Inspection contractors who look after storage tanks, jetties and harbour walls now send divers for jobs that are mostly looking. They need a small tethered underwater vehicle (ROV) with a gripper. One pilot steers it from the surface by live video, ahead and astern, and reads its depth, heading and water temperature. It brings back a water sample and small dropped objects, and it takes hold of ropes and handles that lie at any angle. The gripper has two powered motions, one of which is the grip. It must also work while the vehicle stands on the bottom, and the pilot must be able to watch it.

Each vehicle is built to order for one customer, who may ask for another sensor or lamp. The customer's own workshop repairs it with hand tools. It works in fresh and sea water, gets knocked against steel, and is often hauled out by its tether. If power fails it should rise slowly. It is a middle-priced tool: cost matters, but a flooded vehicle costs more.

| Target or limit | Value |
|---|---|
| Volume | 12 a year |
| Working depth | 30 m, IP68 |
| Mass, ready to dive | 15 kg at most |
| Length without tether | 900 mm at most |
| Entry to tanks | round manhole, 500 mm |
| Supply through the tether | 48 V DC, 330 W at most |
| Thrust ahead, standing still | 20 N at least |
| Payload in the gripper, weighed in water | 0.5 kg |
| Gripper opening | 65 mm at least |
| Grip at the tips | 30 N |
| Pitch on one dive, empty and with full payload | within 20 degrees |
| Aim of the forward view | 40 degrees up and down at least |
| Water sample | 50 ml at least |
| Handling | hoisted by the tether at 3 g, set down at 5 g |

# The design

**What depth and handling ask for**

At 30 m the water presses with 0.3 MPa. A vehicle that just floats weighs what it displaces. My first estimate from the parts is 11.5 kg, but the closed volume comes to about 13.6 litres, so it is ballasted to about 13.4 kg. I use that mass for the loads: 13.4 x 9.81 x 3 = 394 N on the tether's lug, and 657 N when it is set down at 5 g, perhaps on one side only.

**A pipe for a hull**

A box would hold flat boards well, but a flat wall of 126 mm span needs about 11 mm of plastic to stay at 20 MPa. A PVC pressure pipe of 140 x 6.7 carries the same water at 0.3 x 70 / 6.7 = 3.1 MPa. As a plain tube it buckles at about 2 x 3000 / 0.84 x (6.7 / 133.3)³ = 0.9 MPa, three times the working pressure. Aluminium pipe would be stronger, but every bracket would need a weld, a clamp or a sealed screw. PVC parts are solvent-cemented on, which suits a dozen a year and lets a customer have one more port. At 520 mm the hull takes the boards in one row.

Each end has a bought acrylic dome for a camera. PVC holds heat in, so the stern ring is aluminium. A 4 mm aluminium bridge leads the converter's heat to it, 23 W (a little more than steady running gives) over 1.1 K/W, or 25 K, still to be tested.

**Where the propellers go**

A vertical tunnel through the hull would cut the board space in two. I put two propellers astern, 274 mm apart, for going ahead and turning, and two in side pods amidships for depth. There is no sideways drive; two more thrusters would add cost and current.

The pods lean 14 degrees outward. Upright, the 86 mm lift ducts would reach in to 94 mm from the centre plane, and the skids reach out to 120. Leaning, they pass the skids with about 4 mm to spare and lose 3% of their lift.

**Twelve newtons from each thruster**

All four drives are alike. At 3,200 rpm the propeller takes 0.08 N m, or 27 W. An ideal jet of 12 N through these ducts needs less than 15 W, which leaves room for losses. Two lip seals add about 0.02 N m, so the motor gives 0.10 of its rated 0.105 N m. That margin is thin, and the driver limits the current.

A flooded brushed motor would not last in sea water, and a magnetic coupling adds a can and magnets. So the motor lies dry behind two pressure seals with grease between them. An Oldham coupling with end room keeps thrust off the motor. Two 688 bearings take 12 N of thrust and 0.3 x 28.3 = 8.5 N of water pressure on the 6 mm shaft.

**A gripper that turns just above the floor**

Pitch or roll could be the second motion. Roll lines the jaws up with a rope at any angle, so I choose roll, without end stops. Open jaws sweep a radius of about 52 mm. The spindle therefore lies 10.5 mm above the arm housing's axis, 57.5 mm over the floor, and the jaws turn about 5 mm clear. The motor's 0.8 N m through 24 to 36 teeth gives 1.2 N m, about 1.1 after losses; 0.5 kg held 150 mm off the axis needs 0.74.

A Tr8 x 1.5 screw pulls the push rod with 350 N for about 0.28 N m; the gear motor gives 0.3. The screw locks itself, so the grip holds without current. The jaws are weakest when shut: each link pulls 209 N on a 23 mm lever, which is 35 N at the tips, 136 mm out, before friction. A swivel lets the rod turn with the wrist. Rubber pads meet at one end of the stroke and a rubber buffer ends the other; current sensing stops the motor at both.

The shut jaws' round opening lies 40 degrees below the bow camera, which tilts 45 degrees each way.

**Keeping level with a load out in front**

The payload hangs about 0.38 m ahead of the middle, and the lift pair amidships cannot balance it. Buoyancy acts only about 25 mm above the centre of mass. The floats on the hull, 0.12 m above it, add 5.2 x 0.12 = 0.6 N m, yet the full load would still tip the bow down about 23 degrees. Trim tanks or a second lift pair would cure this, at a price. Instead six steel slugs, 1.05 kg, slide on tie rods inside the skids. Set 120 mm aft, as delivered, they leave the vehicle about 15 degrees bow up when empty (9 x 0.12 = 1.08 N m against 3.9, or 4.3 with the load) and 10 down when loaded. Set 190 mm aft, they carry the load nearly level.

**Legs, skids and the hoisting lug**

Each leg takes about half of 657 N, 57 mm out from its foot: 19 N m. Butted to the hull, a 32 mm pipe would have too little cement, so it stands in a socket with a 52 mm foot, at 1.6 MPa. The tether's pull goes through a cable grip and shackle to a cemented lug, with about 2 MPa in the cement and 8 MPa under the shackle's pin. Trapped water, sample and load add 1.6 kg, an eighth, on the way out; PVC cement bears about 6 MPa in shear, but its strength in tension must still be tested. The penetrator behind the fin only seals; a slack bight keeps the pull off it.

**Making a dozen a year**

No mould pays at this volume. Hull, tubes and ducts are cut from pipe or turned; saddles and wings are milled from PVC plate. The thruster bodies, lamp bodies and arm housing are turned aluminium, anodised, and the shafts are stainless. Propellers and camera pods are printed in PA12, which needs no tool for their curved shapes. The tray is cut and bent sheet. The floats are cut from foam board and sealed with epoxy. Domes, motors, bearings, seals, connectors and the converter are bought.

**Leads that let the tray come out**

Every lead that enters the hull is potted in a sleeve, a penetrator or the belly lamp's body, or passes a bulkhead connector. Inside, all but the tether's cores are tied to two rails, and all end in three plugs that differ in size and coding rib. Each has a bight of slack, so the plugs can be reached with the tray 80 mm out.

**Assembly and service**

Sleeves are potted and tested first, then the frame is cemented; pins and flats set the side tubes' angles. The floats are bedded on the hull in epoxy, each with a notch that leaves way to one of the fin's screws. Thrusters, lamps and arm are built on the bench; radial screws hold the thrusters and lamps, and two clamps the arm. The tray slides in from the stern, carried by its ring, and a dowel lets it home one way only. A vacuum test follows, then the fin, the tether's grip and the ballast go on. A thruster, lamp or dome comes off with hand tools.

**Check against the brief**

- Volume: met; nothing needs a mould.
- Depth 30 m, IP68: hull met by calculation; seals and domes to be tested.
- Mass: met, about 13.5 kg with the floats.
- Length: met, 794 mm.
- Manhole: met; the vehicle fits a circle of about 435 mm.
- Supply: met in steady running with every drive at its rated current, about 240 W. With all four thrusters at their one-second current limit the 12 V side takes about 304 W, or 330 W at 92% efficiency before the tether's own loss, and an arm motor that stalls at that moment takes it a few watts over. There is no slack, so the controller grants that limit to two thrusters at a time: (240 + 330) / 2 = 285 W, or 293 with both arm motors stalled, leaving 37 W for the tether's loss; to be tested. At 330 / 48 = 6.9 A that is 0.78 ohm, or 32 m at most of its 1.5 mm² pair (0.024 ohm a metre); a longer tether allows the limit to one thruster, or to none, and past 72 m the steady current must be cut too.
- Thrust ahead: 24 N by calculation; to be tested.
- Payload: the floats bear its 5 N, and the lift pair gives 23 N against the 11 N that it has to hold down at most, with empty jaws in the sea; met for lift.
- Opening: met, about 75 mm between the pads at the tips.
- Grip: 35 N before friction, about 30 N after it; to be tested.
- Pitch: with the ballast set 120 mm aft, as delivered, about 15 degrees bow up when empty and as much down with the load held at the tips: (4.9 x 0.46 - 1.08) / 4.3 = 0.27. A full sampler adds about 1 to the first. To be tested; missed, at 28 (4.9 x 0.46 / 4.3 = 0.52), if the pilot moves the ballast forward to level the empty vehicle and then fetches the load, and at 24 (9 x 0.19 / 3.9 = 0.44) if it dives empty with the ballast 190 mm aft; the tie rods must be marked with the delivered setting for such dives.
- Aim of view: met, 45 degrees.
- Readings: depth met, 4 bar absolute on a 5 bar sensor; temperature met, by a probe in the water. The compass lies 0.11 m above the wrist motor, so its error with the motors running must be measured and corrected.
- Sample: the chamber holds about 80 ml; how far it fills depends on the vacuum drawn before the dive, to be tested.
- Hoisting and setting down: met by calculation when the load spreads along a skid. Missed if all of it falls on one skid's nose: that gives about 35 MPa in the skid, close to what PVC bears, and loads the front leg about four times as much; the legs must stand nearer the skids' ends, in sockets worked out for more than the whole load, since the nose will still overhang them. Missed too if it lands as it hangs: from its lug it hangs about 60 degrees bow down, jaws first, so it must be levelled by hand before it is set down. A second lug ahead of the fin and a bridle must hang it level instead; for a manhole the bridle's front leg is unhooked, and the vehicle must still be levelled by hand. What has to be worked out is how the bridle lies under way: slack, it must not reach a propeller, nor may its front leg take a trailing tether's pull to the bow, where it would swing the vehicle round.
- Rise without power: missed while the jaws hold a fixed rope or handle, as the screw keeps them shut; a stored charge must open them when the supply fails. With free jaws it isn't shown yet: 1.5 N at worst is 1% of an estimated weight, so each vehicle must be weighed in water, and given more foam if it needs it. Without floats the empty vehicle would rise in fresh water with only about 2 N, and sink with more than 0.2 kg in its jaws. Two blocks of closed-cell PVC foam beside the fin, 0.60 litres and 0.07 kg together, add (0.60 - 0.07) x 9.81 = 5.2 N, so it rises with about 7.2 N when empty and 7.2 - 4.9 = 2.3 N with the full load, or 2.3 - 0.08 x 9.81 = 1.5 N once the sampler is full too. When the jaws are empty the lift pair has to hold those 7 N down, or about 11 N in the sea. On the bottom its ducts then draw water up from the floor; a trial over silt and gravel must show that the pilot still sees the jaws and that no stones come in.
- Cost: not costed.

Weak spots that stay open: the 4 mm duct struts bend under a hard knock, and can push the duct onto the propeller, 1.5 mm away; they are screwed on, but must be stiffer. The floats dent under one, but lie below the fin's edge. The lift ducts hang 13 mm above the floor, so stones can reach them; they need grilles. There is no anode; stainless screws in wet aluminium rely on jointing compound, so anodes must be added.

**What the model still lacks**

The model that follows has neither the bridle with its second lug nor the moved legs yet, nor the jaws' emergency opening, stiffer struts, grilles, anodes and marks on the tie rods. All of them hold up its release.

design.py (build123d, millimetres) builds the pieces and their assembly, and ends with product, the parts list, where each made piece names the folder of its shop programs. Its other words: bodies: what moves as one, the first standing still; joins: how the copies of a body hold; joints: a tree, each at 0 in the pose drawn; stops: copies that meet at the end of a range; loops: pins that close a linkage; couples: gears, screws, belts and cables; cables: drawn only; order: each copy with the way it comes from, and how far; show: about six seconds of the product at work; yearly: how many are made in a year; spec: the ratings, loads, sizes and flows of such a product; drives: what moves each axis; tools: tool points with their payload. Part 1 of 4:

FILE: design.py
"""Tethered inspection ROV: pipe hull with two domes, four ducted thrusters and a two-function gripper."""
import math

from build123d import *


# ---------------------------------------------------------------- threads and seals
PITCH = {2: 0.4, 2.5: 0.45, 3: 0.5, 4: 0.7, 5: 0.8, 6: 1}
CLEAR = {2: 2.4, 2.5: 2.9, 3: 3.4, 4: 4.5, 6: 6.6}
FINE = 1  # pitch of the ports, the adapters and the bezels
SINK = 2.24  # ISO 10642 head, in diameters
SQUEEZE, GLAND = 0.8, 1.3  # depth and width of an O-ring groove, in cords
BOND = 0.1  # cement line
SLIP = 0.1  # play of a spigot in its seat
PRESS, SEAT_N7, SEAT_K5, SEAT_K6 = 0.02, 0.01, 0.005, 0.009  # interference of a pin, a bearing's outer ring, its inner ring and a thrust washer
LEAD_IN, FLOAT = 0.4, 0.1  # FLOAT: end play of a pair of bearings
RELIEF, RELIEF_PAST, RAMP = 0.8, 2.7, 1.2  # a seat is wider as far as its screw holes, so that they can't cut the O-ring
B685, B688, B6802 = (5, 11, 5, 6.9), (8, 16, 5, 10.6), (15, 24, 5, 17.9)  # bore, outside, width, inner ring
THRUST = (8, 16, 5, 1.4)  # F8-16M: bore, outside, height, washer
SEAL_W = 7
BEND = 3.2  # radius of a lead's bends, in its diameters

# ---------------------------------------------------------------- hull (+x aft, +y starboard)
HULL_D, HULL_WALL, HULL_L = 140, 6.7, 520
HULL_R, HULL_ID = HULL_D / 2, HULL_D - 2 * HULL_WALL
INSERT_SEAT, INSERT_L, INSERT_BORE, INSERT_TAP = 128, 30, 108, 14  # the seat cleans up any pipe within its tolerance
INSERT_RAMP, INSERT_RAMP_L = 3, 7  # lifts the tray's feet from the rails into the bore
RAIL_W, RAIL_H, RAIL_ANGLE, RAIL_TENON = 8, 8, 135, 5  # the tray slides on two rails
RAIL_L, RAIL_BACK = HULL_L - 2 * (INSERT_L - RAIL_TENON), HULL_ID / 2 - 1.5 * BOND
ARCH_L, ARCH_H, ARCH_PITCH, ARCH_COUNT = 22, 5, 61, 8  # leads and their ties pass under the rails
DOWEL_D, DOWEL_L, DOWEL_ANGLE = 4, 12, 67.5  # the stern ring, and so the tray, goes home one way only
RING_D, RING_T, RING_BORE, RING_SPIGOT = 142, 10, 90, 18
RING_ORING, RING_GROOVES = (103, 2.5), (-12, -6)
CLAMP_T, BOLT_R = 8, 59
DOME_D, DOME_WALL, DOME_FLANGE, DOME_SKIRT = 100, 4, 108, 8
DOME_ORING, NIP_ORING, NIP_GAP = (96, 2), (DOME_D, 3), 2.3  # the second ring presses the flange on the first, be it 3.6 or 4.4 thick
DOME_FLOOR, DOME_RECESS = RING_T - NIP_GAP, DOME_FLANGE + 0.3
TRAY_BOLT_R, TRAY_BOLT_ANGLES = 48.5, (10, 65, 115, 170)
FIN_L, FIN_TOP, FIN_H, FIN_NOSE, FIN_T = 344, 160, 82, 6, 15
FIN_CREST_R, FIN_TIP_R, FIN_EDGE = 60, 4, 1.5
PAD_L, PAD_W, PAD_H, PAD_SCREW = 280, 8, 15, 7
FIN_SCREW_X = 39  # the aft screw's head stands out to port
FOAM_L, FOAM_W, FOAM_H, FOAM_GAP, FOAM_EDGE, FOAM_WAY = PAD_L, 36, 25, 1.5, 10, 14  # two floats beside the fin add 5.2 N, so that the vehicle rises with a full load
PORT_FLOOR, BOSS_FACE, BOSS_L = 69, 74, 15  # each port is a tapped boss, cemented into a spot face of the hull
PORT_BOSS, TETHER_BOSS, PORT_CORD = dict(thread=10, flange=20, spigot=16), dict(thread=12, flange=23, spigot=18), 1.5
SEAT_FLOOR = 67.5  # of the belly lamp's socket and the tether's lug
TETHER_X, TETHER_D, LEAD_D, ARM_LEAD_D = 186, 7, 4, 5
CORE_D, PAIR_D = 1.5, 3.2  # a core of 0.5 mm2, and two side by side
LIFT_PORT_X, LIFT_PORT_ANGLE = -50, 65
VENT_X, ARM_PORT_X, VALVE_PORT_X, DEPTH_X, PROBE_X = -44, 31, 57, 83, 109  # along the belly
PENETRATOR = dict(thread=PORT_BOSS["thread"], flats=16, head=8, bore=6, cup=10)
TETHER_PENETRATOR = dict(thread=TETHER_BOSS["thread"], flats=19, head=14, bore=8, cup=12)
PENETRATOR_SHANK, PENETRATOR_PLAIN, CUP_FLOOR, PORT_PLAY = 15, 3, 3, 0.2
PORT_MOUTH = PENETRATOR_PLAIN + 0.5
NOSE_D, NOSE_START, NOSE_END, ELBOW_Z, ELBOW_REACH = 12, 5, 14, 31, 16  # bulkhead connector and its plug
LUG_X, LUG_D, LUG_FOOT, LUG_H, LUG_T, LUG_EYE = 214, 30, 4, 22, 9.5, 14.5  # takes the tether's pull
SHACKLE_D, SHACKLE_GAP, SHACKLE_BOW, SHACKLE_RISE, TETHER_HEADING = 5, 10, 17.5, 45, 30
MESH_START, MESH_L, MESH_OFFSET, BIGHT = 45, 80, 5.5, 42  # the cable grip, and the height of the slack before it

# ---------------------------------------------------------------- wings, side tubes, skids
MID_X, SIDE_Y, SIDE_DROP = -5, 137, 4
TUBE_D, TUBE_WALL = 42, 3
TUBE_ID = TUBE_D - 2 * TUBE_WALL
SEAT_D, SEAT_L, SPIGOT_L, SPIGOT_SCREW, SPIGOT_GROOVE = 37, 27, 26, -13, -21
TUBE_BORED = 36.5  # round motors and skid caps, clear of the pipe's tolerance
SPIGOT_ORING, SPIGOT_R = (33, 2), (SEAT_D + RELIEF - SLIP) / 2
LAMP_X, STERN_X = -240, 148  # where the side tubes end
MID_D, MID_L, MID_SOCKET, MID_END_D, MID_BLEND = 50, 66, 10, 45.5, 7
MID_FLAT = 24.5  # lies on the wing and sets the pod's tilt
MID_LIP, MID_LIP_R = 10.5, 18  # the cross bore's four feather edges are cut back to a land of 1.6
KEY_D, KEY_L, KEY_R, KEY_PROUD, KEY_HOLE = 2.5, 6, 19.3, 2, 2.55  # a pin in each socket's floor clocks its side tube by a notch, within 0.3 degrees
POD_KEY_Z, POD_KEY_DEPTH = 8, 1.25  # a like pin in the pod runs up a keyway of the fitting, and stops at its end
LAMP_TUBE_L = MID_X - MID_L / 2 + MID_SOCKET - LAMP_X
MOTOR_TUBE_L = STERN_X - MID_X - MID_L / 2 + MID_SOCKET
WING_L, WING_TOP, WING_T, WING_TIP = 160, 7, 40, 122
WING_NOTCH, WING_NOTCH_L = SIDE_Y - MID_FLAT - BOND, 68
WAY_X, WAY_D, LEAD_WAY, SLEEVE_FLOOR = 46, 12, 6, 65  # potted sleeves carry the leads, and dowel hull, wing and side tubes together
TUBE_WAY, TUBE_WAY_Z = WAY_D + 0.3, WAY_X - MID_L / 2 + MID_SOCKET  # bedded in epoxy, a sleeve enters a tube that is 0.5 degrees out
SLEEVE_BORE, SLEEVE_CUP, SLEEVE_CUP_L = LEAD_D + SLIP, 8.5, 20  # the lead's jacket dams the bore, and ends halfway up the potting cup
SLEEVE_L = SIDE_Y - TUBE_ID / 2 - SLEEVE_FLOOR
POCKET_L, POCKET_W, POCKET_Y, POCKET_R = 150, 33, 91, 5.5  # the wing's flooded underside
POCKET_FLOOR, WELL_L, WELL_FLOOR = -12.5, 74, 3
WING_VENT_D, WING_VENT_Y = 5, 83  # the pocket's air leaves through the wing's top
POD_TILT, POD_BELOW, POD_ABOVE, POD_CAP_H = 14, 72, 43, 9
POD_CAP_SPIGOT, POD_CAP_SCREW, POD_CAP_GROOVE, POD_CAP_ROOM, POD_CAP_ROOF = 14, -4.5, -10.6, 21, 2
POD_CAP_MOUTH, POD_CAP_MOUTH_Z = 28, -8.5  # room round the motor's terminals
POD_LEAD_Z, POD_LEAD_D, POD_LEAD_TURN = 4, 5, 60
POD_JACKET, POD_COIL_R, POD_COIL_START, POD_COIL_TOPS = 5, 9.8, 150, (-3.3, -1.5)  # where the jacket ends in the resin, and the two cores coil under it
LEG_D, LEG_WALL, LEG_X, LEG_ANGLE, LEG_FLOOR, SKID_REACH = 32, 2.4, 85, 37, PORT_FLOOR, 164
LEG_VENT, LEG_DRAIN, VENT_D = 4, 60, 3  # the legs flood
# Each leg stands in a saddle socket. Set down at 5 g on one skid, it bends the socket with 19 N m: 1.6 MPa in the cement on the hull, 0.9 round the leg
FOOT_D, FOOT_SKIRT, FOOT_T, FOOT_CONE, FOOT_NECK, FOOT_L, FOOT_VENT = 52, 4.5, 8, 14, 40, 27, 4
SKID_X, SKID_L, FLOOD_X, FLOOD_D = -18, 500, 205, 6
SKID_CAP_H, SKID_CAP_R, SKID_CAP_SPIGOT, SKID_CAP_TAP = 22, 14, 10, 18
SKID_CAP_GROOVE = -4.5
TIE_ROD_L = 512
# The lift pair gives no pitch moment, so the ballast is set on its tie rods before a dive. As drawn and delivered, the vehicle lies about 15 degrees bow up
# without a load, and as much down with 0.5 kg at the jaws' tips; 120 further forward it lies level when empty, and 70 further aft it carries the load nearly level.
SLUG_D, SLUG_L, SLUG_COUNT, SLUG_X = 34, 25, 3, 105  # ballast in each skid
SOCKET_L, SOCKET_NECK_D, SOCKET_END, SOCKET_WAY = 32, 26, 106, 8  # belly lamp
SKID_Y = SKID_REACH * math.sin(math.radians(LEG_ANGLE))
AXIS_Z = SKID_REACH * math.cos(math.radians(LEG_ANGLE)) + TUBE_D / 2

# ---------------------------------------------------------------- thrusters (z from the tube's end toward the propeller)
BODY_D, BODY_L, BODY_TAPER, BODY_NOSE = 38, 30, 18, 22
ADAPTER_D, ADAPTER_T, ADAPTER_THREAD, ADAPTER_THREAD_END, ADAPTER_BORE, BODY_THREAD_END = 35, 3, 20, 5.5, 14, -19
MOTOR_D, MOTOR_L, MOTOR_BOSS, MOTOR_BOLT_R, MOTOR_SHAFT, MOTOR_SHAFT_L = 35, 71, 13, 13, 4, 10
MOTOR_Z, ARMATURE_D, TERMINAL = -SPIGOT_L - ADAPTER_T, 23, 0.23  # TERMINAL: from a motor's axis, in its diameters
MOTOR_END = MOTOR_Z - MOTOR_L
TAB, FLAG, FLAG_Z, FLAG_D, FLAG_REACH = (2.8, 0.5, 5), (4.6, 2.6, 7), 6, 3, 6  # a motor's tab to DIN 46244, and the flag receptacle on it
COUPLING_D, COUPLING_L, COUPLING_HUB, TENON_W, TENON_H, STUB_D = 12.7, 15.9, 5.6, 4, 1.8, 5  # Oldham coupling
HUB_GAUGE, COUPLING_GAP = 4, 0.4  # the motor's hub is set by a gauge from its face; the gap left in the coupling keeps the thrust off the motor
COUPLING_Z, COUPLING_SPAN = MOTOR_Z + HUB_GAUGE, COUPLING_L + COUPLING_GAP
STUB_Z, STUB_FLAT = COUPLING_Z + COUPLING_SPAN - COUPLING_HUB, STUB_D / 2 - 0.5
INNER_BEARING_Z, OUTER_BEARING_Z, SEAL_Z, SEAL_D = -8, 8, BODY_L - 1 - 2 * SEAL_W, 16
SHAFT_D, COLLAR_D, BODY_WAIST = 6, 10.4, 12.5
PROP_Z, HUB_D, HUB_L, DRIVE_PIN_Z, SHAFT_THREAD_L = 31, 18, 19.4, 33, 9
SHAFT_SHOULDER = 50
BLADES, TIP_GAP, BLADE_EDGE = 3, 1.5, 0.5
# Radius in tip radii, chord, thickness. At 3200 rpm each propeller gives 12 N for 0.08 N m, and its seals take 0.02 N m
BLADE = ((0.12, 15, 3.6), (0.4, 14, 2.6), (0.7, 11, 1.8), (0.9, 8.5, 1.4), (1.01, 6, 1.1))
DUCT_WALL = 3.5
STERN_DUCT = dict(d=103, start=19, length=70, screw=27, pitch=26, slope=60)
LIFT_DUCT = dict(d=86, start=-7, length=63, screw=23, pitch=38, slope=54)
STRUT_D, STRUT_FLAT, STRUT_BEND = 4, 8, 6
STRUT_T, STRUT_W, STRUT_BLEND = 0.4 * STRUT_D, 1.96 * STRUT_D, 1.2 * STRUT_D

# ---------------------------------------------------------------- lamps (z from the tube's end along the beam)
LAMP_FLANGE, LAMP_THREAD, LAMP_THREAD_END, LAMP_L = 5, 36, 15, 22
LAMP_EDGE = 0.3  # both edges of the flange are broken
BEZEL_NOSE, BEZEL_BLEND = 37, 6
LAMP_ORING, LAMP_APERTURE, WINDOW_D, WINDOW_T = (31, 1.5), 30, 34.6, 3
LAMP_RIM = LAMP_THREAD_END + SQUEEZE * LAMP_ORING[1]
BEZEL_Z = LAMP_FLANGE + 0.5  # the bezel stops on the window, however thin the sheet runs
LED_BOARD_D, LED_FLOOR, LED_SCREW_R, LED_R, LAMP_WAY, BOARD_T = 27, 9, 10, 8.5, 9, 1.6

# ---------------------------------------------------------------- arm (z forward from the head's face, y down, on the spindle's axis)
ARM_X, ARM_DROP, ARM_OFFSET = -308, 105, 10.5  # the spindle lies ARM_OFFSET above the housing's axis, so that open jaws turn clear of the deck
ARM_D, ARM_WALL, ARM_L, ARM_SEAT, ARM_SEAT_L = 60, 3.5, 224, 54, 21
PLUG_SPIGOT, PLUG_SCREW, PLUG_GROOVE, PLUG_ORING = 20, -5.5, -13, (50, 2)
PLUG_R, PLUG_START = (ARM_SEAT + RELIEF - SLIP) / 2, 90  # one screw underneath, none against the hull or over the spindle's bore
HEAD_T, END_CAP_T, END_CAP_ROOM, END_CAP_WALL = 10, 8, 28, 14
SADDLE_W, SADDLE_T, SADDLE_BOLT, SADDLE_SPLIT, SADDLE_FLAT = 84, 16, 37, 1, 68  # each saddle sits in a flat milled across the belly
CLAMP_EAR, CLAMP_BAND = 14, 4.5
SAMPLER_X, SAMPLER_L = 135, 70  # 80 ml, pumped down through its check valve before the dive and filled by its solenoid valve
SADDLE_X = (-240, -125, SAMPLER_X + SAMPLER_L / 2)
WRIST_SEAL, WRIST_BEARINGS, WRIST_WAIST = (17, 30), (-14, -30), 21
FLANGE_D, FLANGE_Z, FLANGE_T, FLANGE_BOLT, PILOT_D, PILOT_L = 34, 5, 4, 13, 14, 2.5
MODULE, WHEEL_TEETH, PINION_TEETH, BACKLASH = 0.8, 36, 24, 0.08
GEAR_CENTRES = MODULE * (WHEEL_TEETH + PINION_TEETH) / 2
WHEEL_Z, WHEEL_FACE, WHEEL_HUB, GEAR_HUB_L, PINION_HUB = -31, 6, 23, 6, 12
GEAR_SET_Z = WHEEL_Z - WHEEL_FACE - GEAR_HUB_L / 2
CIRCLIP_Z, CIRCLIP_GROOVE, SPINDLE_END, SPINDLE_FLAT = WHEEL_Z - WHEEL_FACE - GEAR_HUB_L, 14.3, -46, 6.8
STANDOFF_L, GUIDE_X, GUIDE_D, GUIDE_STUD = 15, 19, 6, 10
PLATE_D, PLATE_T, PLATE_Z = 52, 5, -HEAD_T - PLUG_SPIGOT - STANDOFF_L
PINION_BEARING_Z, BOSS_H = -HEAD_T - PLUG_SPIGOT, 2
WRIST_MOTOR = dict(d=22, gear=26, can=32, boss=12, bolt_r=8.5, screw=2.5, deep=4, shaft=4, length=12, flat=8, start=45)
GRIP_MOTOR = dict(d=28, gear=33, can=38, boss=16, bolt_r=11, screw=3, deep=5, shaft=6, length=16, flat=12, start=0)
STROKE, LEAD, ROD_D, ROD_GROOVES, ROD_ORING = 12, 1.5, 8, (-20, -12), (5.5, 1.5)  # lead thread Tr8 x 1.5
BUFFER, BUFFER_SEAT = (B6802[0] + 2, 25, 4), 1  # the rubber ring that ends the opening stroke, so that the screw can't jam
BUFFER_Z = PLATE_Z - PLATE_T + BUFFER_SEAT - BUFFER[2]
KEEPER_Z, KEEPER_T, KEEPER_W, KEEPER_H, SWIVEL_NECK, SWIVEL_HEAD = BUFFER_Z - STROKE, 5, 30, 18, 4.5, 3
CARRIER_Z, CARRIER_L, CARRIER_H, CARRIER_WING, CARRIER_SPAN = KEEPER_Z - KEEPER_T, 17, 12, 7.5, 40
CARRIER_BORE, CARRIER_WAY, CARRIER_FORK = ROD_D + 0.5, 11, GUIDE_D + SLIP
NUT_D, NUT_L, NUT_PILOT, NUT_FLANGE, NUT_FLANGE_T, NUT_BOLT = 10.2, 15, 1.5, 22, 3.5, 8  # flanged nut Tr8 x 1.5
NUT_Z, OVERRUN = CARRIER_Z - CARRIER_L, 2  # the jaws meet so far before the nut ends its way
BLOCK_T, BEARING_CAP_T, BLOCK_R, BLOCK_EAR, BLOCK_WAY, SCREW_COLLAR_D, SCREW_COLLAR_L = 23, 3, 12, 4.5, 10, 13, 9
SCREW_TIP, BLOCK_Z = NUT_Z + CARRIER_WAY - OVERRUN, NUT_Z + NUT_PILOT - NUT_L - OVERRUN - BEARING_CAP_T
GRIP_MOTOR_Z = BLOCK_Z - BLOCK_T
SCREW_SET_Z = BLOCK_Z - THRUST[2] - SCREW_COLLAR_L + 3
INLINE, INLINE_PLUG_L, TIE_W, TIE_T = (10, 9, 15), 10, 2.5, 1  # in-line socket and plug of the arm and the bow lamps, and a cable tie
GRIP_CAN_R, GRIP_END = GRIP_MOTOR["d"] / 2 - 0.2, GRIP_MOTOR_Z - GRIP_MOTOR["gear"] - GRIP_MOTOR["can"]
YOKE_Z, YOKE_W, YOKE_H, YOKE_BASE, YOKE_WALL = FLANGE_Z + FLANGE_T, 62, 24, 31, 16
TONGUE_W, TONGUE_H, TONGUE_END, YOKE_SLOT = 38, 20, 64, 12.4
JAW_T, JAW_HUB, JAW_TIP, PIVOT, PIVOT_D = 12, 7, 160, (24, 24), 5
PIVOT_HEAD_D, PIVOT_HEAD_T, CLIP_GROOVE, CLIP_T = 8, 1.2, 4, 0.7  # DIN 6799 4
JAW_EYE_Z, JAW_EYE_R, JAW_SHOULDER, JAW_NECK, JAW_NOSE = 78, 16, (39, 78), (9, 138), 11
JAW_PIN, JAW_HEEL = (16, 54), 10.5
JAW_PAD, JAW_PAD_PROUD = (3, 65, 8), 0.5  # rubber strip let into the gripping face
LINK_L, LINK_W, LINK_T, LINK_SLOT, LINK_PIN_D, LINK_EYE = 21, 8, 4, 4.2, 3, 3.1
SLOT_Z, SLOT_R = 44, 23.5  # the link's slot in the jaw
CROSS_PIN_X, CROSS_W, CROSS_H, CROSS_Z, CROSS_TAP = 4.5, 17, 11, 19, 9.5
CROSS_PIN_Z = JAW_PIN[1] - math.sqrt(LINK_L**2 - (JAW_PIN[0] - CROSS_PIN_X) ** 2)

# ---------------------------------------------------------------- tray and cameras
BULKHEAD_D, BULKHEAD_CORE, BULKHEAD_T, BULKHEAD_WAY, SERVO_WAY, SERVO_WAY_D = 107, 84, 4, 18, (32, 13), 8
UPPER_FOOT, LOWER_FOOT = 14, 30
TRAY_FORE, TRAY_AFT, TRAY_W, TRAY_T, TRAY_TOP, TRAY_FLANGE, TRAY_INSET = -237, 233, 86, 2, -10, 12, 12
TAB_W, TAB_H, TAB_BOLT, TAB_BOLT_Z, CLINCH_D, BOARD_LIFT = 56, 19, 18, -22, 4.2, 6
BRIDGE_W, BRIDGE_T, BRIDGE_AFT, BRIDGE_EARS = 76, 4, HULL_L / 2 - RING_SPIGOT, -4
BRIDGE_Z = TRAY_TOP - TRAY_T - BRIDGE_T
FEED_X, FEED_GROMMET, CAMERA_GROMMET, BRIDGE_BUSH = 63, (20, 15, 25), (12, 8, 16), (8, 6, 12)  # hole, bore, flange
LOOM_X, LOOM_Y, LOOM_W, LOOM_H, LOOM_FLANGE_T, LOOM_PITCH = 209, 33, 10, 10, 2.5, 4.2
LOOM_KINDS = dict(Port=dict(ways=16, rib=0), Tether=dict(ways=10, rib=-7.5), Starboard=dict(ways=12, rib=6))  # by its size and its coding rib, each socket takes its own plug only
LOOM_BIGHT = 45  # depth of the bight of slack that each of the hull's leads has before its plug
NOSE_WALL, NOSE_L, RIB = 1, 6.5, (1.5, 1.2)
DRIVER_SIZE, DRIVER_X = (84, 66), (7, -80, -167)  # stern pair, lift pair, arm
DRIVER_SOCKETS = dict(port=(23, -14), starboard=(23, 14), power=(35, 0), control=(-35, 0))
CONTROLLER_SIZE, CONTROLLER_X, BOARD_MARGIN = (112, 72), 128, 4
CONTROLLER_SOCKETS = dict(stern=(-30, 30), lift=(-4, 30), arm=(22, 30), tether=(41, 30), power=(-48, -14), imu=(-49, 13), lamp_1=(-38, -30), lamp_2=(-28, -30),
                          lamp_3=(-18, -30), valve=(-8, -30), servo=(4, -30), depth=(17, -30), probe=(29, -30), leak=(39, -30), video=(50, -8))
CONVERTER, CONVERTER_X, CONVERTER_BOLTS, CONVERTER_TAP = (110, 60, 24), 178, (80, 48), 8
CONVERTER_FRONT = CONVERTER_X - CONVERTER[0] / 2
VIDEO, VIDEO_X, IMU, IMU_X, DESICCANT, DESICCANT_X, LEAK, LEAK_X = (22, 50, 16), 20, (20, 26, 5), -222, (60, 40, 10), -150, (24, 8, 3), -190
BRACKET_T, BRACKET_H, BRACKET_W, BRACKET_TIP, BRACKET_WAY, MOUNT_X, CAMERA_REACH = 2, 24, 47.6, 13, CAMERA_GROMMET[0], 14, 34
POD_R, POD_W, POD_FRONT, POD_BACK, POD_BOSS, POD_FOOT = 25, 30, 18, -14, 10, 38
CAMERA_W, CAMERA_T, CAMERA_BOLT, CAMERA_WAY = 19, 12, 7, 5
SERVO_CASE, SERVO_AXIS, SERVO_EARS, SERVO_HOLES, SERVO_EAR_T = (22.8, 12.2), 6.1, 32.3, (-19.2, 8.6), 2.5
SERVO_UP, SERVO_DOWN, SERVO_BOSS, SPLINE_D, SPLINE_L, SPLINE_TEETH = 6.8, 15.9, 4, 4.8, 3, 21
HORN_HUB, HORN_W, HORN_REACH, HORN_T, HORN_H = 7.2, 4, 12, 1.5, 3.7
SERVO_MID, SERVO_X = SERVO_AXIS - SERVO_CASE[0] / 2, BRACKET_W / 2 + SERVO_EAR_T

UP, DOWN = (Align.CENTER, Align.CENTER, Align.MIN), (Align.CENTER, Align.CENTER, Align.MAX)
CUT = Mode.SUBTRACT


# ================================================================ shared features
def section(*corners):
    """Half section of a round piece, from (diameter, z) corners."""
    with BuildSketch(Plane.XZ) as half:
        Polygon(*[(d / 2, z) for d, z in corners], align=None)
    return half.sketch


def groove(bore, z, cord):
    """Corners of an O-ring groove in a spigot, with z rising."""
    top, root, half = bore - SLIP, bore - 2 * SQUEEZE * cord, GLAND * cord / 2
    return (top, z - half), (root, z - half), (root, z + half), (top, z + half)


def spigot(bore, length, cord, *grooves, screw=None):
    """Corners of a sealed spigot, from its lead-in to its shoulder at z = 0; it is wider where radial screws enter."""
    d = bore - SLIP
    step = [(d, screw - RELIEF_PAST - RAMP + LEAD_IN), (d + RELIEF, screw - RELIEF_PAST + LEAD_IN), (d + RELIEF, 0)] if screw else [(d, 0)]
    return (d - 1, -length), (d, 1.4 - length), *[c for z in grooves for c in groove(bore, z, cord)], *step


def seat(bore, length, screw):
    """Corners of a seal seat in a tube's end at z = 0, from the mouth inward."""
    wide = bore + RELIEF
    return (wide + 0.6, 0), (wide, -0.8), (wide, screw - RELIEF_PAST), (bore, screw - RELIEF_PAST - RAMP), (bore, -length)


def drilled(d, depth):
    with Locations((0, 0, -depth)):
        Cylinder(d / 2, depth + 0.5, align=UP, mode=CUT)


def led_in(d, depth, mouth=0):
    """A bore that takes another piece, with a chamfer where it opens, so far down."""
    drilled(d, depth)
    with Locations((0, 0, -mouth)):
        Cone(d / 2, d / 2 + LEAD_IN, LEAD_IN, align=DOWN, mode=CUT)


def tapped(d, depth):
    drilled(d, depth)
    drilled(d - PITCH[d], depth + 2 * PITCH[d])


def countersunk(d, depth, hole=None):
    drilled(hole or CLEAR[d], depth)
    with Locations((0, 0, 0.5)):
        Cone(d / 2, SINK * d / 2 + 0.5, (SINK - 1) * d / 2 + 0.5, align=DOWN, mode=CUT)


def tapped_port(thread, depth):
    """A fine thread under an O-ring's seat; the fitting's head closes on the face, and the ring seals however the plastic settles."""
    drilled(thread + 2 * GLAND * PORT_CORD, SQUEEZE * PORT_CORD)
    drilled(thread + PORT_PLAY, PORT_MOUTH)
    drilled(thread, depth)


def radial(r, z, count=3, start=0):
    """Places round the z axis, each with its own z pointing outward."""
    return [Rot(0, 0, start + k * 360 / count) * Pos(r, 0, z) * Rot(0, 90, 0) for k in range(count)]


def circle_of(r, z, count, start=0):
    return [Rot(0, 0, start + k * 360 / count) * Pos(r, 0, z) for k in range(count)]


def on_hull(x, angle, r):
    """A place on the hull, z outward; the angle runs from the top toward starboard."""
    return Pos(x, 0, 0) * Rot(-angle, 0, 0) * Pos(0, 0, r)


def gear_outline(teeth):
    pitch_r = MODULE * teeth / 2
    base, root, tip = pitch_r * math.cos(math.radians(20)), pitch_r - 1.25 * MODULE, pitch_r + MODULE
    involute = lambda r: math.tan(a := math.acos(min(base / r, 1))) - a
    half = lambda r: (math.pi * MODULE / 2 - BACKLASH) / (2 * pitch_r) + involute(pitch_r) - involute(r)
    at = lambda r, a: (r * math.cos(a), r * math.sin(a))
    flank = (root, pitch_r, tip)
    with BuildSketch() as outline:
        with BuildLine():
            for k in range(teeth):
                mid, after = 2 * math.pi * k / teeth, 2 * math.pi * (k + 1) / teeth
                ThreePointArc(*[at(r, mid - half(r)) for r in flank])
                Line(at(tip, mid - half(tip)), at(tip, mid + half(tip)))
                ThreePointArc(*[at(r, mid + half(r)) for r in flank[::-1]])
                Line(at(root, mid + half(root)), at(root, after - half(root)))
        make_face()
    return outline.sketch


TUBE_SPIGOT = spigot(SEAT_D, SPIGOT_L, SPIGOT_ORING[1], SPIGOT_GROOVE, screw=SPIGOT_SCREW)
CAP_SPIGOT = spigot(SEAT_D, POD_CAP_SPIGOT, SPIGOT_ORING[1], POD_CAP_GROOVE, screw=POD_CAP_SCREW)
ARM_SPIGOT = spigot(ARM_SEAT, PLUG_SPIGOT, PLUG_ORING[1], PLUG_GROOVE, screw=PLUG_SCREW)


# ================================================================ hull
PORT_PLACES = [*[(LIFT_PORT_X, s * LIFT_PORT_ANGLE) for s in (-1, 1)], *[(x, 180) for x in (ARM_PORT_X, VALVE_PORT_X, DEPTH_X, PROBE_X, VENT_X)]]
HULL_PORTS = [(x, angle, boss["flange"] + 2 * BOND, boss["spigot"])  # with spot face and hole
              for places, boss in (([(TETHER_X, 0)], TETHER_BOSS), (PORT_PLACES, PORT_BOSS)) for x, angle in places]
LEG_SEATS = [(MID_X + e * LEG_X, s * (180 - LEG_ANGLE)) for s in (-1, 1) for e in (-1, 1)]
HULL_SEATS = [*[(x, angle, LEG_D + 2 * BOND, LEG_FLOOR) for x, angle in LEG_SEATS], (MID_X, 180, SOCKET_NECK_D + 2 * BOND, SEAT_FLOOR), (LUG_X, 0, LUG_D + 2 * BOND, SEAT_FLOOR)]
SLEEVE_SEATS = [Pos(MID_X + e * WAY_X, s * SLEEVE_FLOOR, -SIDE_DROP) * Rot(-s * 90, 0, 0) for s in (-1, 1) for e in (-1, 1)]
RAIL_SLOTS = [90 + s * RAIL_ANGLE for s in (-1, 1)]
TRAY_BOLTS = [circle_of(TRAY_BOLT_R, 0, 1, angle)[0] for angle in TRAY_BOLT_ANGLES]
FIN_SCREWS = [Rot(0, turn, 0) * Pos(FIN_SCREW_X, PAD_SCREW - HULL_R + PORT_FLOOR, FIN_T / 2) for turn in (0, 180)]


def make_hull_tube():
    with BuildPart() as hull:
        Cylinder(HULL_R, HULL_L, rotation=(0, 90, 0))
        Cylinder(HULL_ID / 2, HULL_L, rotation=(0, 90, 0), mode=CUT)
        with Locations(*[Rot(0, e * 90, 0) * Pos(0, 0, HULL_L / 2) for e in (-1, 1)]):
            led_in(INSERT_SEAT, INSERT_L)
        for x, angle, face, hole in HULL_PORTS:
            with Locations(on_hull(x, angle, HULL_R)):
                drilled(face, HULL_R - PORT_FLOOR)
                drilled(hole, 2 * HULL_WALL)
        for x, angle, d, floor in HULL_SEATS:
            with Locations(on_hull(x, angle, HULL_R)):
                drilled(d, HULL_R - floor)
        with Locations(on_hull(MID_X, 180, HULL_R)):
            drilled(PORT_BOSS["spigot"], 2 * HULL_WALL)  # belly lamp's socket
        with Locations(*SLEEVE_SEATS):
            Cylinder(WAY_D / 2, HULL_WALL, align=UP, mode=CUT)
            drilled(LEAD_WAY, HULL_WALL)
        with Locations(*[on_hull(x, 180, SADDLE_FLAT) for x in SADDLE_X]):
            Box(SADDLE_T + 2 * BOND, SADDLE_W, HULL_WALL, align=UP, mode=CUT)
        with BuildSketch(Plane.XY.offset(PORT_FLOOR)):  # seat of the fin's pad
            SlotOverall(PAD_L + 2 * BOND, PAD_W + 2 * BOND)
        extrude(amount=HULL_WALL, mode=CUT)
    return hull.part


def make_hull_insert():
    d = INSERT_SEAT - BOND
    with BuildPart() as insert:
        revolve(section((INSERT_BORE + 1.5, 0), (INSERT_BORE, -2), (INSERT_BORE, INSERT_RAMP_L - INSERT_L), (INSERT_BORE + 2 * INSERT_RAMP, -INSERT_L),
                        (d - 2 * LEAD_IN, -INSERT_L), (d, LEAD_IN - INSERT_L), (d, 0)), Axis.Z)
        with Locations(*circle_of(BOLT_R, 0, 4, 45)):
            tapped(4, INSERT_TAP)
        with Locations(*circle_of(BOLT_R, 0, 1, DOWEL_ANGLE)):
            drilled(DOWEL_D + 2 * SLIP, DOWEL_L / 2 + 1)
        with Locations(*[circle_of(BOLT_R, RAIL_TENON + BOND - INSERT_L, 1, angle)[0] for angle in RAIL_SLOTS]):
            Box(INSERT_SEAT - INSERT_BORE, RAIL_W + 2 * BOND, INSERT_RAMP_L, align=DOWN, mode=CUT)
    return insert.part


def make_tray_rail():
    """Its back, which is cemented to the hull's bore, lies on y = 0."""
    with BuildPart() as rail:
        with BuildSketch():
            Rectangle(RAIL_L, RAIL_H, align=(Align.CENTER, Align.MIN))
            with GridLocations(ARCH_PITCH, 1, ARCH_COUNT, 1):
                RectangleRounded(ARCH_L, 2 * ARCH_H, 3.5, mode=CUT)
        extrude(amount=RAIL_W / 2, both=True)
    return rail.part


def make_end_ring():
    bore, cord = DOME_ORING
    with BuildPart() as ring:
        revolve(section((RING_BORE, -RING_SPIGOT), *spigot(INSERT_BORE, RING_SPIGOT, RING_ORING[1], *RING_GROOVES), (RING_D - 1, 0), (RING_D, 0.5), (RING_D, RING_T),
                        (DOME_RECESS + 2 * LEAD_IN, RING_T), (DOME_RECESS, RING_T - LEAD_IN), (DOME_RECESS, DOME_FLOOR), (RING_BORE, DOME_FLOOR)), Axis.Z)
        with BuildSketch(Plane.XY.offset(DOME_FLOOR)):  # the dome's face seal
            Circle(bore / 2 + GLAND * cord)
            Circle(bore / 2, mode=CUT)
        extrude(amount=-SQUEEZE * cord, mode=CUT)
        with Locations(*circle_of(BOLT_R, RING_T, 4)):
            drilled(4, RING_T)  # tapped for the dome screws
        with Locations(*circle_of(BOLT_R, RING_T, 4, 45)):
            drilled(CLEAR[4], RING_T)
    return ring.part


def make_stern_ring():
    """Of aluminium: it carries the tray, and gives the converter's heat to the water."""
    with BuildPart() as ring:
        add(make_end_ring())
        with Locations(*[Pos(0, 0, -RING_SPIGOT) * p * Rot(180, 0, 0) for p in TRAY_BOLTS]):
            tapped(3, 9)
        with Locations(circle_of(BOLT_R, 0, 1, DOWEL_ANGLE)[0] * Rot(180, 0, 0)):
            drilled(DOWEL_D - PRESS, DOWEL_L / 2)
    return ring.part


def make_clamp_ring():
    bore, recess = DOME_D + 0.6, DOME_RECESS
    with BuildPart() as ring:
        revolve(section((recess + 1, 0), (RING_D, 0), (RING_D, CLAMP_T - 2), (RING_D - 4, CLAMP_T), (bore + 1, CLAMP_T), (bore, CLAMP_T - 0.5), (bore, DOME_WALL), (recess, DOME_WALL), (recess, 0.5)), Axis.Z)
        with Locations(*circle_of(BOLT_R, CLAMP_T, 8)):
            countersunk(4, CLAMP_T)
    return ring.part


def make_dome():
    with BuildPart() as dome:
        with BuildSketch(Plane.XZ):
            with Locations((0, DOME_SKIRT)):
                Circle(DOME_D / 2)
                Circle(DOME_D / 2 - DOME_WALL, mode=CUT)
                Rectangle(DOME_D, DOME_D, align=(Align.MIN, Align.MIN), mode=Mode.INTERSECT)
            with Locations((DOME_D / 2 - DOME_WALL, 0)):
                Rectangle(DOME_WALL, DOME_SKIRT, align=(Align.MIN, Align.MIN))
                Rectangle((DOME_FLANGE - DOME_D) / 2 + DOME_WALL, DOME_WALL, align=(Align.MIN, Align.MIN))
        revolve(axis=Axis.Z)
    return dome.part


def fin_outline():
    with BuildSketch() as outline:
        Polygon((-FIN_L / 2, 0), (FIN_L / 2, 0), (FIN_L / 2, FIN_NOSE), (FIN_TOP / 2, FIN_H), (-FIN_TOP / 2, FIN_H), (-FIN_L / 2, FIN_NOSE), align=None)
        fillet(outline.vertices().group_by(Axis.Y)[-1], FIN_CREST_R)
        fillet(outline.vertices().group_by(Axis.Y)[1], FIN_TIP_R)
    return outline.sketch


def make_fin():
    with BuildPart() as fin:
        extrude(fin_outline(), amount=FIN_T / 2, both=True)
        chamfer([e for e in fin.edges() if abs(e.center().Z) > FIN_T / 2 - 0.01 and e.center().Y > 0.01], FIN_EDGE)
        with BuildSketch(Plane.XZ):
            SlotOverall(PAD_L + 0.6, PAD_W + 0.2)
        extrude(amount=-PAD_H, mode=CUT)
        with Locations(*FIN_SCREWS):
            drilled(CLEAR[4], FIN_T)
    return fin.part


def make_hull_float():
    """The starboard one, built about the hull's axis; a notch leaves way to the fin's screw."""
    with BuildPart() as block:
        with BuildSketch(Plane.YZ) as outline:
            with Locations((FIN_T / 2 + FOAM_GAP, 0)):
                Rectangle(FOAM_W, HULL_R + FOAM_H, align=(Align.MIN, Align.MIN))
            fillet(outline.vertices().group_by(Axis.Y)[-1].sort_by(Axis.X)[-1], FOAM_EDGE)
            Circle(HULL_R + BOND, mode=CUT)
        extrude(amount=FOAM_L / 2, both=True)
        with Locations((-FIN_SCREW_X, 0, 0)):
            Box(FOAM_WAY, HULL_D, 2 * (HULL_R + FOAM_WAY), mode=CUT)
    return block.part


def make_fin_pad():
    with BuildPart() as pad:
        with BuildSketch():
            SlotOverall(PAD_L, PAD_W)
        extrude(amount=PAD_H)
        with BuildSketch(Plane.XZ):
            with Locations((-FIN_SCREW_X, PAD_SCREW), (FIN_SCREW_X, PAD_SCREW)):
                Circle(4 / 2)  # tapped M4
        extrude(amount=PAD_W, both=True, mode=CUT)
    return pad.part


def penetrator(thread, flats, head, bore, cup):
    """Hollow bolt; its cup and bore are filled with epoxy, which seals and grips the lead."""
    corners = flats / math.cos(math.radians(30))
    with BuildPart() as bolt:
        with BuildSketch():
            RegularPolygon(flats / 2, 6, major_radius=False)
        extrude(amount=head)
        revolve(section((flats - 0.5, head), (corners + 0.5, head), (corners + 0.5, head - (corners - flats + 1) / 2)), Axis.Z, mode=CUT)
        revolve(section((0, -PENETRATOR_SHANK), (thread - 1.4, -PENETRATOR_SHANK), (thread, 0.7 - PENETRATOR_SHANK), (thread, 0), (0, 0)), Axis.Z)
        with Locations((0, 0, head)):
            drilled(bore, head + PENETRATOR_SHANK)
            drilled(cup, head - CUP_FLOOR)
    return bolt.part


def make_penetrator():
    return penetrator(**PENETRATOR)


def make_tether_penetrator():
    return penetrator(**TETHER_PENETRATOR)


def port_boss(thread, flange, spigot):
    """Its face lies on z = 0; flange and spigot are cemented into the hull's wall."""
    d, shoulder = spigot - BOND, PORT_FLOOR - BOSS_FACE
    with BuildPart() as boss:
        revolve(section((0, -BOSS_L), (d - 1, -BOSS_L), (d, 0.5 - BOSS_L), (d, shoulder), (flange, shoulder), (flange, -0.5), (flange - 1, 0), (0, 0)), Axis.Z)
        tapped_port(thread, BOSS_L)
    return boss.part


def make_port_boss():
    return port_boss(**PORT_BOSS)


def make_tether_boss():
    return port_boss(**TETHER_BOSS)


def make_tether_lug():
    with BuildPart() as lug:
        revolve(section((0, 0), (LUG_D - 1, 0), (LUG_D, 0.5), (LUG_D, LUG_FOOT), (LUG_D - 2, LUG_FOOT), (LUG_D / 2, LUG_H), (0, LUG_H)), Axis.Z)
        fillet(lug.edges().sort_by(Axis.Z)[-1], 5)
        with Locations(*[(0, s * (LUG_D + LUG_T) / 2, LUG_FOOT) for s in (-1, 1)]):
            Box(LUG_D, LUG_D, LUG_H, align=UP, mode=CUT)
        with Locations(*radial(LUG_T / 2, LUG_EYE, 1, 90)):
            drilled(SHACKLE_D + 0.5, LUG_T)
    return lug.part


# ================================================================ wings, side tubes, skids
def wing_pocket(length):
    with BuildSketch() as pocket:
        with Locations((0, POCKET_Y)):
            RectangleRounded(length, POCKET_W, POCKET_R)
    return pocket.sketch


def make_wing():
    with BuildPart() as wing:
        with BuildSketch(Plane.YZ):
            with Locations((0, WING_TOP)):
                Rectangle(WING_TIP, WING_T, align=(Align.MIN, Align.MAX))
            Circle(HULL_R + BOND, mode=CUT)
            with Locations((SIDE_Y, -SIDE_DROP)):
                Circle(TUBE_D / 2 + BOND, mode=CUT)
        extrude(amount=WING_L / 2, both=True)
        with BuildSketch():  # room for the mid fitting
            with Locations((0, WING_NOTCH)):
                Rectangle(WING_NOTCH_L, MID_D, align=(Align.CENTER, Align.MIN))
        extrude(amount=WING_T, both=True, mode=CUT)
        for length, floor in ((POCKET_L, POCKET_FLOOR), (WELL_L, WELL_FLOOR)):
            extrude(Pos(0, 0, floor) * wing_pocket(length), amount=-WING_T, mode=CUT)
        with BuildSketch(Plane.XZ):  # ways for the sleeves
            with Locations((-WAY_X, -SIDE_DROP), (WAY_X, -SIDE_DROP)):
                Circle(WAY_D / 2)
        extrude(amount=-SIDE_Y, mode=CUT)
        with Locations((0, WING_VENT_Y, WING_TOP)):
            drilled(WING_VENT_D, WING_T / 2)
    return wing.part


def make_lead_sleeve():
    """Its lead is potted on the bench, cup upward, and tested; the cup faces the side tube, so that water presses the resin on its floor."""
    d, floor = WAY_D - BOND, SLEEVE_L - SLEEVE_CUP_L
    with BuildPart() as sleeve:
        revolve(section((SLEEVE_BORE, 0), (d - 2 * LEAD_IN, 0), (d, LEAD_IN), (d, SLEEVE_L - LEAD_IN), (d - 2 * LEAD_IN, SLEEVE_L),
                        (SLEEVE_CUP, SLEEVE_L), (SLEEVE_CUP, floor), (SLEEVE_BORE, floor)), Axis.Z)
    return sleeve.part


TUBE_KEYS = [Rot(0, 0, 270 - POD_TILT) * Rot(turn, 0, 0) * Pos(KEY_R, 0, MID_L / 2 - MID_SOCKET) for turn in (0, 180)]  # in the fitting, on its flat's side
POD_KEY = radial(TUBE_D / 2, POD_KEY_Z - POD_BELOW, 1, 180)[0]  # on the pod, toward the wing
KEYWAY = KEY_D + SLIP


def keyway(length):
    """A slot along x whose round end lies about the origin."""
    with BuildSketch() as slot:
        with Locations((length / 2, 0)):
            SlotCenterToCenter(length, KEYWAY)
    return slot.sketch


def make_mid_fitting():
    bore, end, floor = TUBE_D + BOND, MID_L / 2, MID_L / 2 - MID_SOCKET
    with BuildPart() as fitting:
        revolve(section((0, floor), (bore, floor), (bore, end - 0.6), (bore + 1.2, end), (MID_END_D, end), (MID_D, end - MID_BLEND), (MID_D, 0), (0, 0)), Axis.Z)
        mirror(about=Plane.XY)
        Cylinder(bore / 2, 2 * MID_D, rotation=(0, 90, 0), mode=CUT)  # the pod passes through
        with BuildSketch(Plane.XZ):
            with PolarLocations(MID_LIP + MID_LIP_R, 2):
                Circle(MID_LIP_R)
        extrude(amount=MID_D, both=True, mode=CUT)
        with Locations(*radial(MID_FLAT, 0, 1, 270 - POD_TILT)):
            Box(MID_L, MID_D, MID_D, align=UP, mode=CUT)
        extrude(Plane.XZ * Pos(POD_KEY_Z, 0) * keyway(MID_D / 2), amount=MID_D, mode=CUT)
        with Locations(*TUBE_KEYS):
            drilled(KEY_HOLE, KEY_L - KEY_PROUD)
    return fitting.part


def side_tube(length, bored=0, way=False, sunk=False, capped=False):
    """Pipe with a seal seat and three screw holes at z = 0, bored so far for a motor; the lead leaves toward the wing at -x."""
    if capped:
        far = [(d, -length - z) for d, z in (*seat(SEAT_D, POD_CAP_SPIGOT, POD_CAP_SCREW), (TUBE_BORED, -POD_CAP_SPIGOT - 0.5))[::-1]]
    else:
        far = [(TUBE_BORED, -bored), (TUBE_ID, -bored - 0.5), (TUBE_ID, -length)] if bored else [(TUBE_ID, -length)]
    with BuildPart() as tube:
        revolve(section(*seat(SEAT_D, SEAT_L, SPIGOT_SCREW), (far[0][0], -SEAT_L - 0.5), *far, (TUBE_D, -length), (TUBE_D, 0)), Axis.Z)
        with Locations(*radial(TUBE_D / 2, SPIGOT_SCREW)):
            countersunk(2.5, 2 * TUBE_WALL) if sunk else drilled(CLEAR[2.5], 2 * TUBE_WALL)
        if capped:
            with Locations(*radial(TUBE_D / 2, -length - POD_CAP_SCREW)):
                countersunk(2.5, 2 * TUBE_WALL)
        if way:
            with Locations(*radial(TUBE_D / 2, TUBE_WAY_Z - length, 1, 180)):
                drilled(TUBE_WAY, 2 * TUBE_WALL)
            extrude(radial(0, KEY_PROUD - length, 1, 180)[0] * keyway(MID_SOCKET), amount=TUBE_D, mode=CUT)
    return tube.part


def make_lamp_tube():
    return side_tube(LAMP_TUBE_L, way=True, sunk=True)


def make_motor_tube():
    return side_tube(MOTOR_TUBE_L, bored=1 - MOTOR_END, way=True)


def make_pod_tube():
    with BuildPart() as tube:
        add(side_tube(POD_BELOW + POD_ABOVE, capped=True))
        with Locations(POD_KEY):
            drilled(KEY_HOLE, POD_KEY_DEPTH)
    return tube.part


def make_pod_cap():
    """Its head is filled with epoxy; its spigot holds the coiled cores, on which it lifts out and swings aside before they are pulled from the motor's tabs."""
    roof, cone = POD_CAP_H - POD_CAP_ROOF, POD_CAP_MOUTH_Z + (POD_CAP_MOUTH - POD_CAP_ROOM) / 2
    with BuildPart() as cap:
        revolve(section((0, roof), (POD_CAP_ROOM, roof), (POD_CAP_ROOM, cone), (POD_CAP_MOUTH, POD_CAP_MOUTH_Z), (POD_CAP_MOUTH, -POD_CAP_SPIGOT),
                        *CAP_SPIGOT, (TUBE_D, 0), (TUBE_D, POD_CAP_H), (0, POD_CAP_H)), Axis.Z)
        fillet(cap.edges().sort_by(Axis.Z)[-1], 2)
        with Locations(*radial(TUBE_D / 2, POD_LEAD_Z, 1)):
            drilled(POD_LEAD_D, TUBE_D / 2)
        with Locations(*radial(SPIGOT_R, POD_CAP_SCREW)):
            tapped(2.5, 5)
    return cap.part

def make_lamp_socket():
    """Its neck sits in a seat of the hull, and its spigot passes through the wall."""
    top, tip, d = SEAT_FLOOR - SOCKET_END, HULL_ID / 2 - SOCKET_END, PORT_BOSS["spigot"] - BOND
    with BuildPart() as socket:
        revolve(section(*seat(SEAT_D, SEAT_L, SPIGOT_SCREW), (SOCKET_WAY, -SEAT_L), (SOCKET_WAY, tip), (d - 1, tip), (d, tip + 0.5), (d, top), (SOCKET_NECK_D - 1, top), (SOCKET_NECK_D, top + 0.5),
                        (SOCKET_NECK_D, -SOCKET_L), (TUBE_D - 2, -SOCKET_L), (TUBE_D, 1 - SOCKET_L), (TUBE_D, 0)), Axis.Z)
        with Locations(*radial(TUBE_D / 2, SPIGOT_SCREW)):
            countersunk(2.5, 2 * TUBE_WALL)
    return socket.part


LEG_COPE = SKID_REACH - LEG_FLOOR  # from the leg's square end to the skid's axis
LEG_L = LEG_COPE - 13
LEG_HOLES = radial(LEG_D / 2, LEG_VENT, 2, 90) + radial(LEG_D / 2, LEG_DRAIN, 1)
FOOT_HOLES = radial(FOOT_D / 2, LEG_VENT, 2, 90)


def make_leg():
    with BuildPart() as leg:
        Cylinder(LEG_D / 2, LEG_L, align=UP)
        Hole(LEG_D / 2 - LEG_WALL)
        with Locations((0, 0, LEG_COPE)):
            Cylinder(TUBE_D / 2 + BOND, 2 * LEG_D, rotation=(0, 90, 0), mode=CUT)
        with Locations(*LEG_HOLES):
            drilled(VENT_D, 2 * LEG_WALL)
    return leg.part


def leg_socket_blank():
    bore = LEG_D + BOND
    with BuildPart() as blank:
        revolve(section((bore, -FOOT_SKIRT), (FOOT_D, -FOOT_SKIRT), (FOOT_D, FOOT_T), (FOOT_NECK, FOOT_CONE), (FOOT_NECK, FOOT_L - 1), (FOOT_NECK - 2, FOOT_L),
                        (bore + 2 * LEAD_IN, FOOT_L), (bore, FOOT_L - LEAD_IN)), Axis.Z)
    return blank.part


def make_leg_socket():
    """The leg passes through it into a spot face, which locates both; its foot is coped to the hull, and open over the leg's vents."""
    with BuildPart() as socket:
        add(leg_socket_blank())
        with Locations((0, 0, -LEG_FLOOR)):
            Cylinder(HULL_R + BOND, 2 * FOOT_D, rotation=(0, 90, 0), mode=CUT)
        with Locations(*FOOT_HOLES):
            drilled(FOOT_VENT, FOOT_D / 4)
    return socket.part


def make_skid_tube():
    with BuildPart() as skid:
        with BuildSketch(Plane.YZ):
            Circle(TUBE_D / 2)
            Circle(TUBE_ID / 2, mode=CUT)
        extrude(amount=SKID_L / 2, both=True)
        with Locations(*[Rot(0, e * 90, 0) * Pos(0, 0, SKID_L / 2) for e in (-1, 1)]):
            led_in(TUBE_BORED, SKID_CAP_SPIGOT + 1)
        with Locations((-FLOOD_X, 0, 0), (FLOOD_X, 0, 0)):
            Hole(FLOOD_D / 2)  # the skid floods and drains
    return skid.part


def make_skid_cap():
    """An O-ring on its spigot grips the tube, and keeps it from unscrewing when cold water slackens the tie rod."""
    plug = TUBE_BORED - 2 * SLIP
    gland = [(min(d, plug), z) for d, z in groove(TUBE_BORED, SKID_CAP_GROOVE, SPIGOT_ORING[1])]
    with BuildPart() as cap:
        revolve(section((0, -SKID_CAP_SPIGOT), (plug - 2, -SKID_CAP_SPIGOT), (plug, 1 - SKID_CAP_SPIGOT), *gland, (plug, 0), (TUBE_D, 0), (TUBE_D, SKID_CAP_H), (0, SKID_CAP_H)), Axis.Z)
        fillet(cap.edges().sort_by(Axis.Z)[-1], SKID_CAP_R)
        with Locations(Pos(0, 0, -SKID_CAP_SPIGOT) * Rot(180, 0, 0)):
            tapped(6, SKID_CAP_TAP)
    return cap.part


def make_ballast_slug():
    with BuildPart() as slug:
        Cylinder(SLUG_D / 2, SLUG_L, align=UP)
        chamfer(slug.edges().filter_by(GeomType.CIRCLE), 1)
        Hole(CLEAR[6] / 2)
    return slug.part


# ================================================================ thrusters
def make_thruster_body():
    """One bore centres the adapter's nose and both bearings, which slide in; grease fills the room between the two seals."""
    rear, core, outer_end = -SPIGOT_L, BODY_THREAD_END + 1.5, OUTER_BEARING_Z + B688[2]
    with BuildPart() as body:
        revolve(section(*TUBE_SPIGOT, (BODY_D + 3, 0), (BODY_D + 3, 2), (BODY_D, 3.5), (BODY_D, BODY_TAPER), (BODY_NOSE, BODY_L),
                        (SEAL_D + 0.6, BODY_L), (SEAL_D, BODY_L - 0.8), (SEAL_D, SEAL_Z), (BODY_WAIST, SEAL_Z), (BODY_WAIST, outer_end),
                        (B688[1], outer_end), (B688[1], core + LEAD_IN), (B688[1] + 2 * LEAD_IN, core), (ADAPTER_THREAD - FINE, core), (ADAPTER_THREAD - FINE, BODY_THREAD_END),
                        (ADAPTER_THREAD, BODY_THREAD_END), (ADAPTER_THREAD, rear + 0.3), (ADAPTER_THREAD + 0.6, rear)), Axis.Z)
        with Locations(*radial(SPIGOT_R, SPIGOT_SCREW)):
            tapped(2.5, 7)
    return body.part


def make_motor_adapter():
    """Its nose is a pilot in the bearings' bore, and retains the outer ring only."""
    nose, end, neck = INNER_BEARING_Z - FLOAT - MOTOR_Z, ADAPTER_T + ADAPTER_THREAD_END, ADAPTER_THREAD - 1.5
    bore, pilot = MOTOR_BOSS + 0.03, B688[1] - 0.04
    with BuildPart() as adapter:
        revolve(section((bore + 0.6, 0), (ADAPTER_D - 1, 0), (ADAPTER_D, 0.5), (ADAPTER_D, ADAPTER_T), (neck, ADAPTER_T), (neck, ADAPTER_T + 1.5), (ADAPTER_THREAD, ADAPTER_T + 1.5),
                        (ADAPTER_THREAD, end - 0.7), (neck, end), (pilot, end), (pilot, nose - 0.6), (pilot - 0.4, nose), (ADAPTER_BORE, nose), (ADAPTER_BORE, ADAPTER_T), (bore, ADAPTER_T - 0.5), (bore, 0.3)), Axis.Z)
        with Locations(*circle_of(MOTOR_BOLT_R, ADAPTER_T, 3)):
            countersunk(2.5, ADAPTER_T)
    return adapter.part


def make_propeller_shaft():
    """Both bearings are pressed on against the collar; the front one passes clear over the seals' track."""
    collar, front, tip = INNER_BEARING_Z + B688[2], OUTER_BEARING_Z + B688[2], SHAFT_SHOULDER + SHAFT_THREAD_L
    stub, seat_d = STUB_D - 0.02, B688[0] + SEAT_K5
    with BuildPart() as shaft:
        revolve(section((0, STUB_Z), (stub - 0.6, STUB_Z), (stub, STUB_Z + 0.3), (stub, INNER_BEARING_Z), (seat_d - 0.6, INNER_BEARING_Z), (seat_d, INNER_BEARING_Z + 0.3), (seat_d, collar),
                        (COLLAR_D, collar), (COLLAR_D, OUTER_BEARING_Z), (seat_d, OUTER_BEARING_Z), (seat_d, front - 0.3), (seat_d - 0.6, front), (SHAFT_D, front),
                        (SHAFT_D, SHAFT_SHOULDER - 1.5), (5, SHAFT_SHOULDER), (5, tip - 0.5), (4, tip), (0, tip)), Axis.Z)
        with Locations((0, STUB_FLAT + 1, STUB_Z)):
            Box(STUB_D, 2, COUPLING_HUB, align=UP, mode=CUT)  # flat for the coupling's set screw
        with Locations(*radial(SHAFT_D, DRIVE_PIN_Z, 1)):
            drilled(2 - PRESS, 2 * SHAFT_D)
    return shaft.part


def foil(chord, thickness):
    """Biconvex section, which works alike ahead and astern."""
    with BuildSketch() as lens:
        with BuildLine():
            ThreePointArc((-chord / 2, BLADE_EDGE / 2), (0, thickness / 2), (chord / 2, BLADE_EDGE / 2))
            Line((chord / 2, BLADE_EDGE / 2), (chord / 2, -BLADE_EDGE / 2))
            ThreePointArc((chord / 2, -BLADE_EDGE / 2), (0, -thickness / 2), (-chord / 2, -BLADE_EDGE / 2))
            Line((-chord / 2, -BLADE_EDGE / 2), (-chord / 2, BLADE_EDGE / 2))
        make_face()
    return lens.sketch


def propeller(duct, hand):
    tip, middle = duct["d"] / 2 - DUCT_WALL - TIP_GAP, PROP_Z + HUB_L / 2
    with BuildPart() as blade:
        for share, chord, thickness in BLADE:
            profile = foil(chord, thickness)
            with BuildSketch(Plane.YZ.offset(share * tip)):
                with Locations((0, middle)):
                    add(profile, rotation=hand * math.degrees(math.atan2(duct["pitch"], 2 * math.pi * share * tip)))
        loft()
        Cylinder(tip, 4 * middle, mode=Mode.INTERSECT)
    with BuildPart() as prop:
        with Locations((0, 0, PROP_Z)):
            Cylinder(HUB_D / 2, HUB_L, align=UP)
        fillet(prop.edges().sort_by(Axis.Z)[-1], 3)
        with PolarLocations(0, BLADES):
            add(blade.part)
        Hole(SHAFT_D / 2 + 0.15)
        with Locations((0, 0, DRIVE_PIN_Z + 1)):
            Box(13, 2.3, HUB_L, align=DOWN, mode=CUT)  # slot for the drive pin
    return prop.part


def make_stern_propeller_right():
    return propeller(STERN_DUCT, 1)


def make_stern_propeller_left():
    return propeller(STERN_DUCT, -1)


def make_lift_propeller_right():
    return propeller(LIFT_DUCT, 1)


def make_lift_propeller_left():
    return propeller(LIFT_DUCT, -1)


def duct(d, start, length, screw, **_):
    with BuildPart() as shroud:
        with Locations((0, 0, start)):
            Cylinder(d / 2, length, align=UP)
        Hole(d / 2 - DUCT_WALL)
        fillet(shroud.edges().filter_by(GeomType.CIRCLE), 1.2)
        with Locations(*radial(d / 2, screw)):
            countersunk(2.5, 2 * DUCT_WALL)
    return shroud.part


def make_stern_duct():
    return duct(**STERN_DUCT)


def make_lift_duct():
    return duct(**LIFT_DUCT)


def strut_land(duct):
    """Radius at which a strut's flat lies in the duct, on its two edges."""
    return math.sqrt((duct["d"] / 2 - DUCT_WALL) ** 2 - (STRUT_W / 2) ** 2)
